**Product:** locking kitchen tongs for turning and serving hot food

**Who needs them and why**
- Home cooks who use coated pans. Hard-ended tongs scratch the coating, and tongs that spring open jam the drawer.
- They need tongs that open by themselves, pinch firmly, lock shut and hang on a rail.

**Volume**
- 300,000 pairs a year

**Size and mass**
- Locked, no more than 300 mm long, 50 mm thick and 40 mm wide, to share a cutlery drawer
- No more than 140 g
- Hang from a kitchen rail hook up to 10 mm thick

**In the hand**
- Open by themselves to at least 100 mm between the tips
- Close empty with no more than 6 N on the grips
- A firm 50 N squeeze puts at least 15 N on food at the tips
- Tips meet, to pick up thin slices
- Grips stay secure with wet or greasy hands

**Lock**
- Stays shut while hanging or being moved about in a drawer
- Locks and releases with no more than 20 N while the arms are squeezed
- Cannot come off or get lost

**Food end**
- Nothing that can scratch a coated pan within 80 mm of the tips
- Withstands short contact with a pan at 230 °C
- Each food end stays on under a 100 N pull

**Environment and standards**
- Daily dishwasher cycles, hot fat, salt and acid food
- All materials fit for food contact under the rules of the sales region
- No closed pocket where water or food can collect unseen

# The design

### What the hand and the food ask for

A hand naturally lands about 90 mm from a pivot at the top of the tongs. With the tips 220 mm from that pivot, a 50 N squeeze gives 50 × 90/220 = 20.5 N at the tips. The opening spring takes back nearly 2 N, so about 19 N reaches the food. Above the pivot, 50 mm holds the lock and the hanging ring, which makes 270 mm locked.

The main load cases are:

- **Squeeze:** the arm's bending peaks under the hand, at 19 N × 130 mm = 2.5 N·m. At the joint between arm and head it is 19 × 95 = 1.8 N·m.
- **Pulling a head out:** 100 N along the arm.
- **Locked:** the spring tries to open the arms against the lock.

### Choices that set the layout

| Question | Option | Result |
|---|---|---|
| Arm | Flat strip, 20 mm wide | At 0.8 mm the squeeze gives about 1,160 MPa. Holding 200 MPa takes 1.9 mm and about 41 g an arm before any hinge ears |
| | **Folded channel, 0.8 mm** | About 82 MPa, and its walls become the hinge. Chosen |
| Lock | Catch between the arms at the hand | Long lever, so 0.1 mm of wear moves each tip only 0.24 mm. But it sits under the fingers, and hanging needs another piece |
| | **Plate between the tails above the pivot** | Short lever, but one piece locks and carries the ring. Chosen |
| Head | Steel leaf running on from the arm, covered in silicone | Survives 230 °C, but needs a drawn, arched leaf on each folded arm |
| | **Moulded core covered in silicone** | Ribs and arch come from one mould, and the arm stays a plain channel. Chosen, with a heat penalty |

### Two channels on one axle

Each channel is 7.2 mm high and 20 mm wide at the head, with 2.5 mm edges turned inward. At a grip slot under the hand its second moment is about 145 mm⁴, so 2,470 × 4.8/145 = 82 MPa. Annealed 430 stainless yields above 200 MPa.

The outer channel stays 20 mm wide. The inner one narrows to 17.9 mm at the pivot, so its lobes nest with 0.25 mm free on each side. A 3.0 mm rivet runs in 3.1 mm holes, with 0.2 mm end play so that it doesn't clamp the hinge.

The arms open to 34°, where the inner lobes land in the bend of the outer web. The tips are then 2 × (220 sin 17° − 5.65 cos 17°) = 118 mm apart.

### A spring that leaves the middle free

The lock plate must pass through the centre of the hinge, so the spring is two coils joined by a bridge, one coil on each side of the plate. The wire is 1.3 mm, the mean coil diameter 9 mm, with 3.4 turns a coil. With the legs counted as 0.7 turn, the pair gives 2Ed⁴/(64DN), about 8 N·mm per degree.

The spring is free 42° beyond the locked position:

- **Fully open:** 15° of wind remains, about 120 N·mm, so the arms don't rattle.
- **Tips touching:** 46° gives about 370 N·mm, or 4.1 N at the hand. The wire sees about 950 MPa, with spring wire of this size near 1,800 MPa.

The free legs lie under the inner arm's turned-in edges, which stop them slipping off.

### Locking behind the pivot

When the arms open, their tails swing together. Pulling the ring out puts the plate's full 16.55 mm width between the tails and blocks them. Pushing it in brings a taper of 16.5° a side between them.

A cross bead in each tail bears on the plate 11 mm above the pivot. The spring presses there with 336/11 = 31 N, square to the slide, so it doesn't drive the plate back.

The plate's slot rides on the rivet. Its waist is 2.6 mm at the locked seat and 2.1 mm at the open one, so two 1.5 mm prongs must spring apart to let the 3 mm rivet through. At the locked end each moves 0.2 mm over about 11.5 mm, which gives 3Ecδ/L² = 650 MPa. That calls for hard strip.

Travel is 9.5 mm. A millimetre more would run the ring into the open tails, which it clears by about 0.5 mm. Two tabs lanced from each arm's web, 1.1 mm apart, keep the 0.8 mm plate in the middle.

### Soft outside, stiff to the tip

Silicone alone would fold when pinching. A 2.2 mm arched leaf, thinner at its nose, therefore runs to 1.5 mm from the tip, with a central rib and two gussets at its root. Silicone covers its back by 1 mm, and the six stand-off pips there by 0.3 mm. Five scallops a side grip the food.

The core is heat-stabilised PA66-GF30, which melts near 260 °C, 30 °C above the hottest pan. PA6 melts near 220 °C, 10 °C below it.

The core's 20 mm tang fills the channel. Its two pockets face the channel's open side and stop about 0.5 mm short of the turned-in edges, so they can be seen and rinsed. Under the arm's web only the crimp would seal them, and it isn't watertight. Just inside the arm's mouth the pocketed section's second moment is about 160 mm⁴, so a firm squeeze gives 1,800 × 3.0/160 = 34 MPa, as tension at the pockets' rims, against roughly 120 MPa for conditioned PA66-GF30 at room temperature. Heat lowers that, so the tang's temperature in use and the strength left there have still to be worked out.

The arm is crimped on the tang, and two dimples 0.8 mm deep fill round seats in its sides. Straight grooves would mould without slides, but each would leave about 5 mm³ of hollow beside its dimple, shut in by the crimp. At 100 N each dimple bears on about 2 mm², or 25 MPa.

### Materials and processes at 300,000 pairs

| Piece | Material | Process, and what it asks |
|---|---|---|
| Outer and inner arm | Stainless 430, 0.8 mm | Progressive die and folding; one thickness, channel folds of 0.8 mm inside radius, relief notches where the turned edges begin |
| Pivot rivet | Stainless 304 | Cold heading; a shallow bore so the end can be rolled |
| Torsion spring | Stainless spring steel 301 | Wire winding, stress relief; bridge on the coils' inner ends, so the finished coil moves clear of the stock |
| Lock plate | Stainless spring steel 301, hard | Piercing and blanking, tumbling; slits 1.5 mm wide, cut at separate stations |
| Pull ring | Silicone | Compression moulding over the plate's eye |
| Grips | Silicone | Compression moulding onto the primed web and through it |
| Head cores | PA66-GF30, heat-stabilised | Injection moulding; tang cored from its open side, 1° draft; slides for the dimple seats |
| Head skins | Silicone | Compression moulding over the primed core; flow holes and stand-off pips |

Strip, wire and compounds are bought; no finished component is.

### Closing the hinge last

1. Mould the skins onto the cores, the ring onto the plate and a grip onto each arm.
2. Push each tang in to the skin's shoulder, then crimp and dimple the arm.
3. Lay the spring in the inner arm and slide its free legs under the turned-in edges.
4. Put the plate between the coils.
5. Bring the outer arm over, winding the spring, and line up the holes with a tapered pilot pin.
6. Push the rivet through, driving the pin out, and roll its end against a stop.

### Verdict against the brief

| Target | Verdict |
|---|---|
| 300 × 50 × 40 mm locked | Met: 270 × 43.5 × 35 mm |
| 140 g | Met: 124 g |
| Hook up to 10 mm | Met: 12 mm hole |
| Opens to 100 mm | Met: 118 mm |
| Closes with 6 N | Met by calculation: 4.1 N at most, 90 mm from the pivot |
| 15 N on food | Met by calculation: 19 N |
| Tips meet | Met: they touch with each arm still 1.5° from the centre line, but hole play lets them stray about 2.3 mm sideways |
| Secure wet grip | To be tested |
| Lock force up to 20 N | To be tested; estimated at 7 to 10 N |
| Stays locked, cannot be lost | The plate is captive on the rivet; holding in a drawer is to be tested |
| No scratching within 80 mm | Met: 95 mm is covered. Six core pips show only inside each cup, clear of the pan |
| 230 °C contact | To be tested; the core melts near 260 °C, which leaves 260 − 230 = 30 °C |
| 100 N head pull | To be tested |
| Dishwasher, hot fat, salt and acid food | To be tested |
| Food contact | To be tested, once the buyer names the sales region |
| 300,000 pairs a year | Not shown: moulding cycle times and cavity counts have to be worked out |
| No closed pockets | Met in shape: the channels are open and drain, the tangs' pockets lie in their open side, and the dimples fill their seats. The crimp isn't watertight; it and the bonded edges are to be tested |

The lock pays for its short lever. Wear of 0.1 mm on each bead moves the locked tips about 4 mm further apart, and the beads are unhardened 430. Prying with 10 N at the tips adds 200 N at each bead, about where I expect the tails to start denting. It is a storage lock only. Even so, bead wear and the load that dents a tail stay open until they are measured against knocks in a drawer; if they fall short, the beads need a harder or broader bearing face, which isn't in the model yet.

design.py (build123d, millimetres) builds the pieces and their assembly, and ends with product, the parts list, where each made piece names the folder of its shop programs. Its other words: bodies: what moves as one, the first standing still; joins: how the copies of a body hold; joints: a tree, each at 0 in the pose drawn; after: joints that move first; holds_by: the pair that keeps a setting, or hand, or load; flexible: thin and springy; stops: copies that meet at the end of a range; followers: pushed along until they touch; springs: their two ends; order: each copy with the way it comes from, and how far; show: about six seconds of the product at work; stands: false if it is held, hung or bolted down; set: formed after fitting; pushed: stays until it is moved on; limbs: a latch, tab or flap that bends as part of its piece; yearly: how many are made in a year; spec: the ratings, loads, sizes and flows of such a product.

FILE: design.py
"""Locking kitchen tongs, 27 cm, with silicone heads.

Arms, grips and heads share one frame: the pivot is the origin and its axis Y,
X points to the arm's back, and the head lies toward -Z.
"""
from functools import cache
from math import asin, atan, atan2, cos, degrees, hypot, radians, sin, tan

from build123d import *

overall, pivot_z = 270.0, 220.0

# Arms
sheet = 0.8
bend_r = 0.8
arm_w = 20.0
arm_len = 125.0
tail = 13.5  # the web's end, above the pivot
back = 10.7  # pivot to the outside of the web
web = back - sheet
side_h = 7.2
edge = back - side_h
lip_w = 2.5  # turned-in edge
lip_start = 22.0
relief_w, relief_depth = 1.6, 1.7  # notch where the turned-in edge begins
lobe_play = 0.25  # each side, between the nested lobes at the rivet
inner_taper = degrees(atan((sheet + lobe_play) / arm_len))
rivet_d, pivot_hole = 3.0, 3.1
pivot_play = (pivot_hole - rivet_d) / 2  # the spring pushes each arm outward by so much
lobe = 5.0  # how far a lobe reaches past the pivot
lobe_crest = ((4.5, 15.5, 8.0), (-0.5, 14.3, 5.0))  # corners of its arched top: x, z, radius
lobe_top = lobe_crest[0][1]
lobe_foot, lobe_r = 10.0, 2.5
outer_corner = [(-lobe, 11.0, lobe_r)]
opening = 34.0  # degrees between the open arms
# The opening stop: this edge of each inner lobe lands in the bend of the outer arm's web
landing = web + pivot_play - 0.15
inner_corner = [(x, (landing + (x + pivot_play) * cos(radians(opening))) / sin(radians(opening)), lobe_r) for x in (-3.0, -lobe)]
bead_len, bead_w, bead_h, bead_r, bead_z = 9.0, 1.2, 1.0, 0.4, 10.0  # stiffens the tail, and bears on the lock plate
guide_len, guide_h, guide_r, guide_z = 14.0, 3.5, 0.4, -5.0  # two tabs lanced from the web, between which the lock plate runs
dimple_d, dimple_depth, dimple_from_end = 3.0, 0.8, 8.0
dimple_r = (dimple_d**2 / 4 + dimple_depth**2) / (2 * dimple_depth)
dimple_off = dimple_r + sheet - dimple_depth  # from the tang's side to the centre of the dimple's sphere
crimp, crimp_ramp = 0.3, 8.0  # the channel is closed on the tang by so much in width and height
bite = 0.04  # of the crimped steel into the tang
dimple_x, dimple_z = back - (side_h - crimp) / 2, dimple_from_end - arm_len
locked = 3.5  # degrees from each arm to the centre line

# Grips
grip_len, grip_h = 124.0, 3.5
grip_w = 14.0
grip_z = tail - grip_len / 2
key_len, key_w, key_pitch, key_z = 18.0, 4.0, 25.0, -68.0  # slots in the web that the grip is moulded through
keys = [key_z + k * key_pitch for k in (-1, 0, 1)]
key_h, key_lap = 1.0, 1.5  # silicone inside the web, and how far it laps over a slot
pad_lap = 0.8  # the same at the guide's openings

# Heads: stations at even steps from shoulder to tip, a scallop to every two
head_len, head_steps = pivot_z - arm_len, 12
stations = [-arm_len - k * head_len / head_steps for k in range(head_steps + 1)]
crowns = (11.8, 12.8, 12.1, 10.3, 7.4, 2.9, -3.0)  # X of the back, at every second station
rims = (3.4, 3.7, 2.6, 3.4, 1.6, 2.6, 1.0, 1.3, -1.2, -1.2, -3.9, -4.2, -5.7)  # X of the scalloped rim
halves = (10.5, 12.5, 16.0, 15.5, 17.5, 16.0, 17.5, 15.5, 16.0, 13.5, 13.5, 10.0)  # half widths
crown_r, cup_r = (30.0, 22.0), (19.0, 18.0)  # across the back and the cup, at shoulder and tip
skirt_r, notch_r = 2.2, 5.0  # between back and skirt, and between two scallops
cup_start, cup_ramp = 2.5, 10.0  # the cup deepens from the shoulder at this angle
cover, leaf_t = 1.0, 2.2  # silicone each side of the core, and the core
leaf_margin, nose_margin, leaf_r = 2.5, 1.5, 0.5  # silicone beside the core and at its nose, and its edge's radius
pip_d, pip_y = 1.5, 5.0  # stand-offs that hold the leaf in the skin's mould
pip_cover = 0.3  # over the pips on the back, so that only silicone touches the pan
pips = [(side * pip_y, z) for z in stations[4::3] for side in (-1, 1)]
flow_d, flow_y = 3.0, 6.5  # holes that even out the pressure and key the skin
flow_holes = [(side * flow_y, z) for z in (-168.0, -192.0) for side in (-1, 1)] + [(0, -210.0)]
rib_w, rib_len, rib_rise, rib_r = 4.4, 66.0, 0.2, 0.6
gusset_y, gusset_len = 5.7, 32.0
tang_len, tang_root, tang_wall, tang_r = 20.0, 2.5, 2.4, 1.0
tang_land = 1.5  # shuts the pockets off from the shoulder
draft = 1.0  # degrees
tang_end = tang_len - arm_len
tang_h = side_h - 2 * sheet - crimp

# Rivet
rivet_head_d, rivet_head_h, rivet_rim = 5.7, 1.5, 0.4
rivet_grip = arm_w + 0.2  # with end play
bore_d, bore_depth, roll_d, roll_h = 2.0, 1.0, 4.8, 0.7  # rolled tubular end
lead_d, lead_len = 2.4, 1.0  # its tapered lead-in before it is rolled

# Lock plate and ring
plate_t = 0.8
plate_play = 0.15  # each side, in the arms' guides
guide_gap = plate_t + 2 * plate_play
plate_taper = 16.5  # degrees a side
lock_land = web + pivot_play - bead_h - 0.01  # from the rivet to where the plate meets a bead's crest
plate_half = lock_land * cos(radians(locked)) - (bead_z + bead_w / 2) * sin(radians(locked))
shoulder_z, shoulder_r = 12.5, 5.0  # where the taper begins
plate_foot, plate_r, stroke = 14.0, 2.0, 9.5
seat = rivet_d / 2 + 0.05  # from the rivet's centre to the stop at each end of the stroke
waists, nose_r = (2.6, 2.1), 0.5  # between the prongs, at the locked seat and at the open one
tongue_w, slit = 1.8, 1.5  # the lower stop, and the cuts beside a prong
prong_root, prong_w = -10.5, 1.5
prong_x = tongue_w / 2 + slit
slits = [(prong_x + prong_w + slit / 2, stroke + seat - slit / 4), (prong_x - slit / 2, -slit / 2)]  # outer and inner: x, z of the upper end
ring_d, ring_hole = 25.5, 12.0
ring_z = overall - pivot_z - ring_d / 2
eye_d, eye_hole = 21.5, 16.0

# Double torsion spring, coiled outward from its bridge
wire, coil_r, coil_pitch, coil_turns = 1.3, 4.5, 1.35, 3
leg_len, bridge_r = 30.0, 2.6
spring_free = 42.0  # degrees further open when free
coil_start = bridge_r
coil_drop = coil_r - (wire + rivet_d) / 2 - 0.02  # its legs draw the coil down onto the rivet
leg_reach = web + pivot_play + coil_drop * sin(radians(locked)) - wire / 2
leg_angle = locked + degrees(asin(leg_reach / hypot(leg_len, coil_r)) - atan2(coil_r, leg_len))
coil_wrap = 360 * coil_turns + 180 - 2 * leg_angle
coil_end = coil_start + coil_pitch * coil_wrap / 360

# Travel of the arms from the locked pose: open to the stop, shut until the tips meet
opens = opening - 2 * locked
shuts = 2 * (locked - degrees(atan2(-rims[-1] - pivot_play, pivot_z)))


def half_width(z, taper):
    """Outside half width of an arm's channel at z."""
    return arm_w / 2 - (z + arm_len) * tan(radians(taper))


def lobe_outline(corner):
    """Edge of a lobe from the tail to the turned-in edge: x, z, corner radius."""
    return [(web, tail, 0), *lobe_crest, *corner, (-lobe, -lobe_foot, lobe_r), (edge + relief_depth / 3, relief_w - lip_start, 0)]


def rounded_polygon(corners):
    """A face through corners (x, y, radius)."""
    with BuildSketch() as face:
        Polygon(*[c[:2] for c in corners], align=None)
        for x, y, radius in corners:
            if radius:
                fillet(face.vertices().sort_by_distance((x, y, 0))[0], radius)
    return face.sketch


def tang_half(z):
    """Half width of the tang at z; it narrows like the inner arm."""
    return half_width(z, inner_taper) - sheet - crimp / 2


def channel(*rows):
    """One side of a channel through rows: z, half width, wall height, width of the turned-in edge."""
    with BuildPart() as side:
        for z, y, wall_h, lip in rows:
            x = back - wall_h
            outside, inside = [(back, 0, 0), (back, y, bend_r + sheet)], [(web, y - sheet, bend_r), (web, 0, 0)]
            if lip:
                end = [(x, y, bend_r + sheet), (x, y - lip, 0), (x + sheet, y - lip, 0), (x + sheet, y - sheet, bend_r)]
            else:
                end = [(x, y, 0), (x, y - sheet, 0)]
            with BuildSketch(Plane.XY.offset(z)):
                add(rounded_polygon(outside + end + inside))
        loft(ruled=True)
    return side.part


def bead(x):
    """The cross bead at the tail, standing inward from the face at x."""
    with BuildPart() as ridge:
        with BuildSketch(Plane.YZ.offset(x)):
            with Locations((0, bead_z)):
                SlotOverall(bead_len + 2 * bead_h, bead_w + 2 * bead_h)
        extrude(amount=-bead_h, taper=45)
        fillet(ridge.edges().group_by(Axis.X)[0], bead_r)
    return ridge.part


def make_arm(taper, corner, crimped):
    with BuildPart() as arm:
        # Hinge lobe
        add(channel(*[(z, half_width(z, taper), back + lobe + 1, 0) for z in (-lip_start, lobe_top)]))
        with BuildSketch(Plane.XZ):
            add(rounded_polygon([(edge, -lip_start, 0), (back + 1, -lip_start, 0), (back + 1, tail, 0), *lobe_outline(corner)]))
            with Locations((edge, relief_w / 2 - lip_start)):
                SlotOverall(2 * relief_depth, relief_w, mode=Mode.SUBTRACT)
        extrude(amount=-arm_w, mode=Mode.INTERSECT)
        # Shank; crimped, its end is closed on the tang
        plain = [(z, half_width(z, taper), side_h, lip_w) for z in (-lip_start, tang_end + crimp_ramp if crimped else -arm_len)]
        closed = [(z, tang_half(z) + sheet - bite, side_h - crimp - bite, lip_w + 1.5 * crimp) for z in (tang_end, -arm_len) if crimped]
        add(channel(*plain, *closed))
        # Dimple that keeps the tang from pulling out
        if crimped:
            with Locations(Plane((dimple_x, tang_half(dimple_z) + dimple_off, dimple_z), z_dir=(0, -1, 0))):
                Sphere(dimple_r + sheet, arc_size1=degrees(asin((dimple_off - sheet / 4) / (dimple_r + sheet))), align=None)
                Sphere(dimple_r, mode=Mode.SUBTRACT)
        # Guide for the lock plate: a tab, and the opening that it is bent from
        with Locations((back, guide_gap / 2 + sheet, guide_z)):
            Box(sheet, guide_h, guide_len, align=(Align.MAX, Align.MIN, Align.CENTER), mode=Mode.SUBTRACT)
            Box(sheet + guide_h, sheet, guide_len, align=(Align.MAX, Align.MAX, Align.CENTER))
        root = [(web, guide_gap / 2, guide_z), (back, guide_gap / 2 + sheet, guide_z)]
        fillet([arm.edges().sort_by_distance(point)[0] for point in root], guide_r)
        mirror(about=Plane.XZ)
        add(bead(web))
        add(bead(back), mode=Mode.SUBTRACT)
        # Pivot holes, and slots that key the grip
        Cylinder(pivot_hole / 2, 2 * arm_w, rotation=(90, 0, 0), mode=Mode.SUBTRACT)
        with BuildSketch(Plane.YZ.offset(back)):
            with Locations(*[(0, z) for z in keys]):
                SlotOverall(key_len, key_w, rotation=90)
        extrude(amount=2 * sheet, both=True, mode=Mode.SUBTRACT)
    return arm.part


def make_outer_arm(crimped=True):
    return make_arm(0, outer_corner, crimped)


def make_inner_arm(crimped=True):
    return make_arm(inner_taper, inner_corner, crimped)


def make_grip():
    straight = grip_len - grip_w
    with BuildPart() as grip:
        # Domed strip with round ends
        with BuildSketch(Plane((back, 0, grip_z + straight / 2))) as dome:
            Ellipse(grip_h, grip_w / 2)
            split(bisect_by=Plane.YZ)
        extrude(amount=-straight)
        with BuildSketch(Plane((back, 0, grip_z + straight / 2))):
            add(dome.sketch_local)
            split(bisect_by=Plane.XZ, keep=Keep.BOTTOM)
        revolve(axis=Axis((0, 0, grip_z + straight / 2), (1, 0, 0)), revolution_arc=180)
        mirror(about=Plane.XY.offset(grip_z))
        # Moulded into the bead and through the web: a strip behind the slots, a pad behind each opening of the guide
        add(bead(back))
        with BuildSketch(Plane.YZ.offset(back)):
            with Locations((0, key_z)):
                SlotOverall(2 * key_pitch + key_len + 2 * key_lap, key_w + 2 * key_lap, rotation=90)
            with Locations((0, guide_z)):
                RectangleRounded(guide_gap + 2 * (sheet + guide_h + pad_lap), guide_len + 2 * pad_lap, pad_lap)
        extrude(amount=-sheet - key_h)
        with Locations((web, 0, guide_z)):
            Box(2 * key_h, guide_gap + 2 * sheet, 2 * guide_len, align=(Align.MAX, Align.CENTER, Align.CENTER), mode=Mode.SUBTRACT)
        fillet(grip.faces().group_by(Axis.X)[0].sort_by(Axis.Z)[0].edges(), key_h / 2)
        add(make_outer_arm(crimped=False), mode=Mode.SUBTRACT)
    return grip.part


@cache
def vault(depth, radii=crown_r):
    """All that lies deeper than depth under the head's back: its profile, turned about a slanting axis."""
    points = [(x - depth, z) for x, z in zip(crowns, stations[::2])]
    start, end = Vector(crowns[0] - radii[0], stations[0]), Vector(crowns[-1] - radii[1], stations[-1])
    run_out = head_len / head_steps
    with BuildPart() as barrel:
        with BuildSketch(Plane.XZ):
            with BuildLine():
                line = Spline(*points, mode=Mode.PRIVATE)
                ahead, behind = line @ 0 - (line % 0) * run_out, line @ 1 + (line % 1) * run_out
                Spline(ahead, *points, behind)
                Polyline(ahead, start - (end - start) / 4, end + (end - start) / 4, behind)
            make_face()
        axis = Axis((start.X, 0, start.Y), (end.X - start.X, 0, end.Y - start.Y))
        revolve(axis=axis)
    return barrel.part.rotate(axis, 180)


def below_rim(lift=0.0):
    """All that lies on the food's side of the scalloped rim."""
    points = [(x + lift, z) for x, z in zip(rims, stations)]
    first, last = (points[0][0], 0), (points[-1][0], 2 * stations[-1])
    with BuildPart() as room:
        with BuildSketch(Plane.XZ):
            with BuildLine():
                for k in range(1, head_steps - 1, 2):
                    ThreePointArc(points[k:k + 3])
                Polyline(points[1], points[0], first, (-head_len, 0), (-head_len, last[1]), last, (last[0], stations[-1] + 2), points[-2])
            make_face()
            for x, z in points[1::2]:
                fillet(vertices().sort_by_distance((x, z, 0))[0], notch_r)
        extrude(amount=head_len, both=True)
    return room.part


def leaf_plan(points):
    """A leaf through points (half width, z) on both sides; the last is its nose."""
    with BuildSketch(Plane.YZ) as leaf:
        with BuildLine():
            outline = Spline(*points, *[(-y, z) for y, z in points[-2::-1]])
            Line(outline @ 0, outline @ 1)
        make_face()
    return leaf.sketch


def rib(width, z, length, rise, grow=0.0):
    """A rib under the leaf that runs on from the tang at z and rises toward the tip; grown all round by its cover."""
    with BuildPart() as bar:
        with BuildSketch(Plane((edge + cover - grow, 0, z))):
            Trapezoid(width + 2 * grow, side_h + grow, 90 - draft, rotation=90, align=(Align.CENTER, Align.MAX))
            fillet(vertices().group_by(Axis.X)[0], rib_r + grow)
        extrude(amount=hypot(length, rise), dir=(rise, 0, -length))
    return bar.part


@cache
def make_head_core():
    with BuildPart() as core:
        # Cupped leaf; it thins toward its nose, under the pinching tip
        sides = [(half - leaf_margin, z) for half, z in zip(halves[1::2], stations[1::2])]
        extrude(leaf_plan([(tang_half(-arm_len) - 1.5, -arm_len - 1), *sides, (0, stations[-1] + nose_margin)]), amount=2 * back, both=True)
        add(vault(cover), mode=Mode.INTERSECT)
        add(vault(cover + leaf_t), mode=Mode.SUBTRACT)
        fillet(core.faces().filter_by(GeomType.EXTRUSION).edges().filter_by(GeomType.LINE, reverse=True), leaf_r)
        add(below_rim(cover), mode=Mode.SUBTRACT)
        # Flow holes, and pips on both faces; those in the cup reach the skin's surface
        with BuildSketch(Plane.YZ):
            with Locations(*flow_holes):
                Circle(flow_d / 2)
        extrude(amount=2 * back, both=True, mode=Mode.SUBTRACT)
        with BuildSketch(Plane.YZ):
            with Locations(*pips):
                Circle(pip_d / 2)
        add((extrude(amount=2 * back, both=True, mode=Mode.PRIVATE) & vault(pip_cover)) - vault(2 * cover + leaf_t, cup_r))
        # Rib and two gussets
        gusset = rib(tang_wall, 1 - arm_len - tang_root, gusset_len, gusset_len * tan(radians(cup_ramp)))
        for bar in (rib(rib_w, -arm_len - 1, rib_len, rib_rise), Pos(Y=gusset_y) * gusset, Pos(Y=-gusset_y) * gusset):
            add(bar & vault(cover + leaf_t / 2))
        # Tang, narrower again at its root in the skin
        for z, inset in ((-arm_len - tang_root, cover / 2), (-arm_len, 0), (tang_end, 0)):
            with BuildSketch(Plane((dimple_x, 0, z))):
                RectangleRounded(tang_h, 2 * (tang_half(z) - inset), tang_r)
        loft(ruled=True)
        # Two pockets in the channel's open side, clear of its turned-in edges, with the rib running on between them
        pocket_w, pocket_len = tang_half(dimple_z) - rib_w / 2 - tang_wall - dimple_depth / 2, tang_len - tang_wall - tang_land
        with BuildSketch(Plane.YZ.offset(web - tang_h)):
            with Locations((0, tang_end - tang_wall - pocket_len / 2)):
                with GridLocations(pocket_w + rib_w, 0, 2, 1):
                    RectangleRounded(pocket_w, pocket_len, tang_r)
        extrude(amount=tang_h - tang_wall, taper=draft, mode=Mode.SUBTRACT)
        # Round seats that the arm's dimples fill, so that no hollow is shut in beside them
        with Locations((dimple_x, 0, dimple_z)):
            with GridLocations(0, 2 * (tang_half(dimple_z) + dimple_off), 1, 2):
                Sphere(dimple_r + sheet + 0.01, mode=Mode.SUBTRACT)
    return core.part


@cache
def head_outside():
    """The head before its cup is hollowed: an arched back, a skirt and a scalloped rim."""
    with BuildPart() as head:
        extrude(leaf_plan([*zip(halves, stations), (0, stations[-1])]), amount=2 * back, both=True)
        add(vault(0), mode=Mode.INTERSECT)
        top = head.faces().filter_by(GeomType.REVOLUTION)[0]
        fillet(top.edges().sort_by(SortBy.LENGTH)[-1], skirt_r)
        add(below_rim(), mode=Mode.SUBTRACT)
    return head.part


@cache
def head_cup():
    """The hollow of the head, with the covered rib standing in it."""
    with BuildPart() as cup:
        add(vault(2 * cover + leaf_t, cup_r))
        split(bisect_by=Plane((edge, 0, -arm_len - cup_start), z_dir=(-1, 0, -tan(radians(cup_ramp)))))
        add(rib(rib_w, -arm_len, rib_len, rib_rise, cover), mode=Mode.SUBTRACT)
    return cup.part


def make_head_skin():
    with BuildPart() as skin:
        add(head_outside())
        add(head_cup(), mode=Mode.SUBTRACT)
        add(make_head_core(), mode=Mode.SUBTRACT)
    return skin.part


def plate_outline():
    """Parallel sides, shoulders, taper and eye."""
    neck_z = ring_z - eye_hole / 2
    neck = plate_half - (neck_z - shoulder_z) * tan(radians(plate_taper))
    side = [(plate_half, -plate_foot, plate_r), (plate_half, shoulder_z, shoulder_r), (neck, neck_z, 0)]
    with BuildSketch() as outline:
        add(rounded_polygon(side + [(-x, z, r) for x, z, r in side[::-1]]))
        with Locations((0, ring_z)):
            Circle(eye_d / 2)
        fillet(vertices().filter_by_position(Axis.Y, ring_z - eye_d / 2, neck_z), plate_r / 2)
    return outline.sketch


def plate_slot():
    """The rivet's slot: a solid stop at each end, and a waist whose 45 degree ramps seat the rivet at either."""
    ramp = rivet_d / 2 * 2**0.5  # from the rivet's centre to where a ramp crosses the centre line
    (low, high), top = (w / 2 for w in waists), stroke + seat
    outer, inner, r = slits[0][0], prong_x - slit / 4, slit / 4
    side = [(outer, top, r), (outer, top - slit, r), (ramp + seat - slit, top - slit, nose_r), (high, stroke - ramp + high, nose_r),
            (low, ramp - low, nose_r), (inner, ramp - inner, r), (inner, -seat, r)]
    return rounded_polygon(side + [(-x, z, r) for x, z, r in side[::-1]])


@cache
def make_lock_plate():
    with BuildPart() as plate:
        with BuildSketch(Plane.XZ):
            add(plate_outline())
            add(plate_slot(), mode=Mode.SUBTRACT)
            # Four slits free the slot's two flanks as springy prongs
            for x, z in slits:
                with Locations(*[(side * x, (z + prong_root) / 2) for side in (-1, 1)]):
                    SlotCenterToCenter(z - prong_root, slit, rotation=90, mode=Mode.SUBTRACT)
            with Locations((0, ring_z)):
                Circle(eye_hole / 2, mode=Mode.SUBTRACT)
        extrude(amount=plate_t / 2, both=True)
    return plate.part


def make_pull_ring():
    with BuildPart() as ring:
        with Locations(Plane.XZ.shift_origin((0, 0, ring_z))):
            Torus((ring_d + ring_hole) / 4, (ring_d - ring_hole) / 4, rotation=(0, 0, 90))
        add(make_lock_plate(), mode=Mode.SUBTRACT)
    return ring.part


def make_rivet(rolled=True, tube_len=0):
    """Along Z, the head's bearing face at z = 0; not rolled, it ends in a tube of tube_len with a tapered lead-in."""
    r, end = rivet_d / 2, -rivet_grip
    dome_h = rivet_head_h - rivet_rim
    dome_r = (rivet_head_d**2 / 4 + dome_h**2) / (2 * dome_h)
    with BuildPart() as rivet:
        with BuildSketch(Plane.XZ):
            with BuildLine():
                RadiusArc((0, rivet_head_h), (rivet_head_d / 2, rivet_rim), dome_r)
                Polyline((rivet_head_d / 2, rivet_rim), (rivet_head_d / 2, 0), (r, 0), (r, end))
                if rolled:
                    Line((r, end), (roll_d / 2, end))
                    EllipticalCenterArc(((roll_d + bore_d) / 4, end), (roll_d - bore_d) / 4, roll_h, start_angle=180, arc_size=180)
                else:
                    Polyline((r, end), (r, end - tube_len + lead_len), (lead_d / 2, end - tube_len), (bore_d / 2, end - tube_len), (bore_d / 2, end))
                Polyline((bore_d / 2, end), (bore_d / 2, end + bore_depth), (0, end + bore_depth), (0, rivet_head_h))
            make_face()
        revolve(axis=Axis.Z)
    return rivet.part


def spring_point(side, along, y):
    """A point on a leg of the spring, so far from the coil."""
    a = radians(leg_angle)
    return Vector(side * (coil_r * cos(a) + along * sin(a)), y, coil_r * sin(a) - along * cos(a))


def make_spring():
    with BuildPart() as spring:
        with BuildLine() as path:
            # Free leg, coil, second leg and half of the bridge
            leg = Line(spring_point(1, leg_len, coil_end), spring_point(1, 2, coil_end))
            bridge = Line(spring_point(-1, 2, coil_start), spring_point(-1, leg_len - bridge_r, coil_start))
            TangentArc(bridge @ 1, spring_point(-1, leg_len, 0), tangent=bridge % 1)
            turn = Plane((0, coil_end, 0), x_dir=spring_point(1, 0, 0), z_dir=(0, -1, 0))
            coil = turn * Helix(coil_pitch, coil_end - coil_start, coil_r, mode=Mode.PRIVATE)
            add(coil)
            Spline(leg @ 1, coil @ 0, tangents=[leg % 1, coil % 0])
            Spline(coil @ 1, bridge @ 0, tangents=[coil % 1, bridge % 0])
        with BuildSketch(Plane(leg @ 0, z_dir=leg % 0)):
            Circle(wire / 2)
        sweep(path=path.wire())
        mirror(about=Plane.XZ)
    return spring.part


pivot = Pos(0, 0, pivot_z)
coil_centre = Pos(0, 0, pivot_z - coil_drop)
right = pivot * Rot(0, -locked, 0) * Pos(X=pivot_play)
left = Rot(0, 0, 180) * right

if __name__ == "__main__":
    grip, core, skin = make_grip(), make_head_core(), make_head_skin()
    assembly = Compound(children=[
        pivot * Location((0, -rivet_grip / 2, 0), (90, 0, 0)) * make_rivet(),  # Pivot rivet-1
        left * make_outer_arm(),  # Outer arm-1
        right * make_inner_arm(),  # Inner arm-1
        left * grip,  # Grip-1
        right * grip,  # Grip-2
        left * core,  # Head core-1
        right * core,  # Head core-2
        left * skin,  # Head skin-1
        right * skin,  # Head skin-2
        coil_centre * make_spring(),  # Torsion spring-1
        pivot * make_lock_plate(),  # Lock plate-1
        pivot * make_pull_ring(),  # Pull ring-1
    ])


def on_arm(place, x, y, z):
    """A point of an arm in the product's frame."""
    return list((place * Pos(x, y, z)).position)

def arm_steps(place, arm, n):
    """An arm gets its grip and its head, and is then crimped and dimpled on an anvil that is relieved for the grip."""
    along = lambda x, z: list(Vector(on_arm(place, x, 0, z)) - place.position)
    skin = {"put": [f"Head skin-{n}"], "from": along(0, -1), "travel": head_len}  # moulded in place over the core
    return [{"group": f"head {n}", "steps": [{"put": [f"Head core-{n}"]}, skin]},
            {"put": [arm]},
            {"put": [f"Grip-{n}"], "from": along(1, 0), "travel": 10},  # moulded in place through the web
            {"put": [f"@head {n}"], "from": along(0, -1), "travel": tang_len + 5}]


def prong(name, side):
    xs = sorted(side * x for x in (tongue_w / 2 + 0.1, prong_x + prong_w + slit / 2))
    return {"name": name, "of": "Lock plate-1", "box": [[xs[0], -plate_t, prong_root], [xs[1], plate_t, stroke + seat - slit / 2]],
            "at": [side * (prong_x + prong_w / 2), 0, pivot_z + prong_root], "axis": [0, side, 0], "range": [0, 1.4]}


silicone = {"material": "silicone", "finish": "#4d484c rubber"}
steel = {"material": "stainless steel 430", "finish": "polished stainless steel", "set": True}
at_pivot = [0, 0, pivot_z]
spring_slide = Vector(on_arm(right, 0, 0, leg_len + coil_drop - lip_start)) - right.position
prongs = {"left prong": -1, "right prong": 1}
product = {
    "name": "Locking kitchen tongs",
    "yearly": 300000,
    "pieces": {
        "Outer arm": {"folder": "outer_arm", **steel},
        "Inner arm": {"folder": "inner_arm", **steel},
        "Pivot rivet": {"folder": "pivot_rivet", "material": "stainless steel 304", "finish": "stainless steel", "set": True},
        "Torsion spring": {"folder": "torsion_spring", "material": "stainless spring steel 301", "finish": "stainless steel", "flexible": True},
        "Lock plate": {"folder": "lock_plate", "material": "stainless spring steel 301", "finish": "stainless steel"},
        "Pull ring": {"folder": "pull_ring", **silicone},
        "Grip": {"folder": "grip", **silicone},
        "Head skin": {"folder": "head_skin", **silicone},
        "Head core": {"folder": "head_core", "material": "PA66-GF30", "finish": "#4d484c plastic"},
    },
    "bodies": {
        "outer arm": ["Outer arm-1", "Grip-1", "Head core-1", "Head skin-1", "Torsion spring-1"],  # the spring's free legs go with the inner arm
        "pivot": ["Pivot rivet-1"],
        "inner arm": ["Inner arm-1", "Grip-2", "Head core-2", "Head skin-2"],
        "lock": ["Lock plate-1", "Pull ring-1"],
    },
    "joins": [
        ["Grip-1", "Outer arm-1", "overmould"], ["Grip-2", "Inner arm-1", "overmould"],
        ["Outer arm-1", "Head core-1", "crimp"], ["Inner arm-1", "Head core-2", "crimp"],
        ["Head skin-1", "Head core-1", "overmould"], ["Head skin-2", "Head core-2", "overmould"],
        ["Pull ring-1", "Lock plate-1", "overmould"],
    ],
    "joints": [
        {"name": "lock", "type": "slide", "on": "pivot", "moves": "lock", "at": at_pivot, "axis": [0, 0, -1],
         "range": [0, stroke], "holds_by": ["Lock plate-1", "Pivot rivet-1"]},
        # The beads keep the plate midway between the arms; it turns on the rivet, not with it
        {"name": "swivel", "type": "hinge", "on": "outer arm", "moves": "pivot", "at": at_pivot, "axis": [0, -1, 0],
         "range": [-shuts / 2 - 1, opens / 2 + 1]},
        # Only opening waits for the lock: the locked arms can still be squeezed shut
        {"name": "arms", "type": "hinge", "on": "outer arm", "moves": "inner arm", "at": at_pivot, "axis": [0, -1, 0],
         "range": [-shuts, opens], "after": {"lock": stroke}},
    ],
    "stops": [
        {"joint": "lock", "at": 0, "between": ["Lock plate-1", "Pivot rivet-1"]},
        {"joint": "lock", "at": stroke, "between": ["Lock plate-1", "Pivot rivet-1"]},
        {"joint": "arms", "at": -shuts, "between": ["Head skin-2", "Head skin-1"]},
        {"joint": "arms", "at": opens, "between": ["Inner arm-1", "Outer arm-1"]},
    ],
    "limbs": [prong(name, side) for name, side in prongs.items()],
    "followers": [{"joint": "swivel", "between": ["Lock plate-1", "Inner arm-1", "Outer arm-1"], "pushed": True},
                  *[{"joint": name, "between": [name, "Pivot rivet-1"], "toward": -1} for name in prongs]],
    # From the bridge to one of the two free legs; the two coils work side by side
    "springs": [{"copy": "Torsion spring-1",
                 "from": ["outer arm", list(coil_centre.position + spring_point(-1, leg_len, 0))],
                 "to": ["inner arm", list(coil_centre.position + spring_point(1, leg_len, coil_end))]}],
    "order": [
        {"group": "outer", "steps": arm_steps(left, "Outer arm-1", 1)},
        {"group": "lock", "steps": [{"put": ["Lock plate-1"]}, {"put": ["Pull ring-1"], "from": [0, 0, 1], "travel": ring_d}]},  # moulded in place over the eye
        *arm_steps(right, "Inner arm-1", 2),
        {"put": ["Torsion spring-1"], "path": [list(spring_slide), [-30, 0, 0]]},  # its free legs slide in under the turned-in edges
        {"put": ["@lock"], "from": [-1, 0, 0], "travel": 30},
        {"put": ["@outer"], "from": [-1, 0, 0], "travel": 30},
        {"put": ["Pivot rivet-1"], "from": [0, -1, 0], "travel": 30},  # it pushes out the tapered pilot pin that has lined up lobes, coils and plate
    ],
    "show": [
        {"move": {"lock": stroke}, "seconds": 0.8},
        {"move": {"arms": opens}, "seconds": 1},
        {"move": {"arms": -shuts}, "seconds": 1.2},
        {"move": {"arms": opens}, "seconds": 1},
        {"move": {"arms": 0}, "seconds": 1.2},
        {"move": {"lock": 0}, "seconds": 0.8},
    ],
    "stands": False,
    "spec": {"size": [43.5, 35, overall], "grams": 124,
             "loads": [{"joint": "arms", "newtons": 50},  # a firm squeeze: about 19 N on the food
                       {"on": "Head core-2", "newtons": 100, "way": [0, 0, -1]}]},  # pulling a head out
}
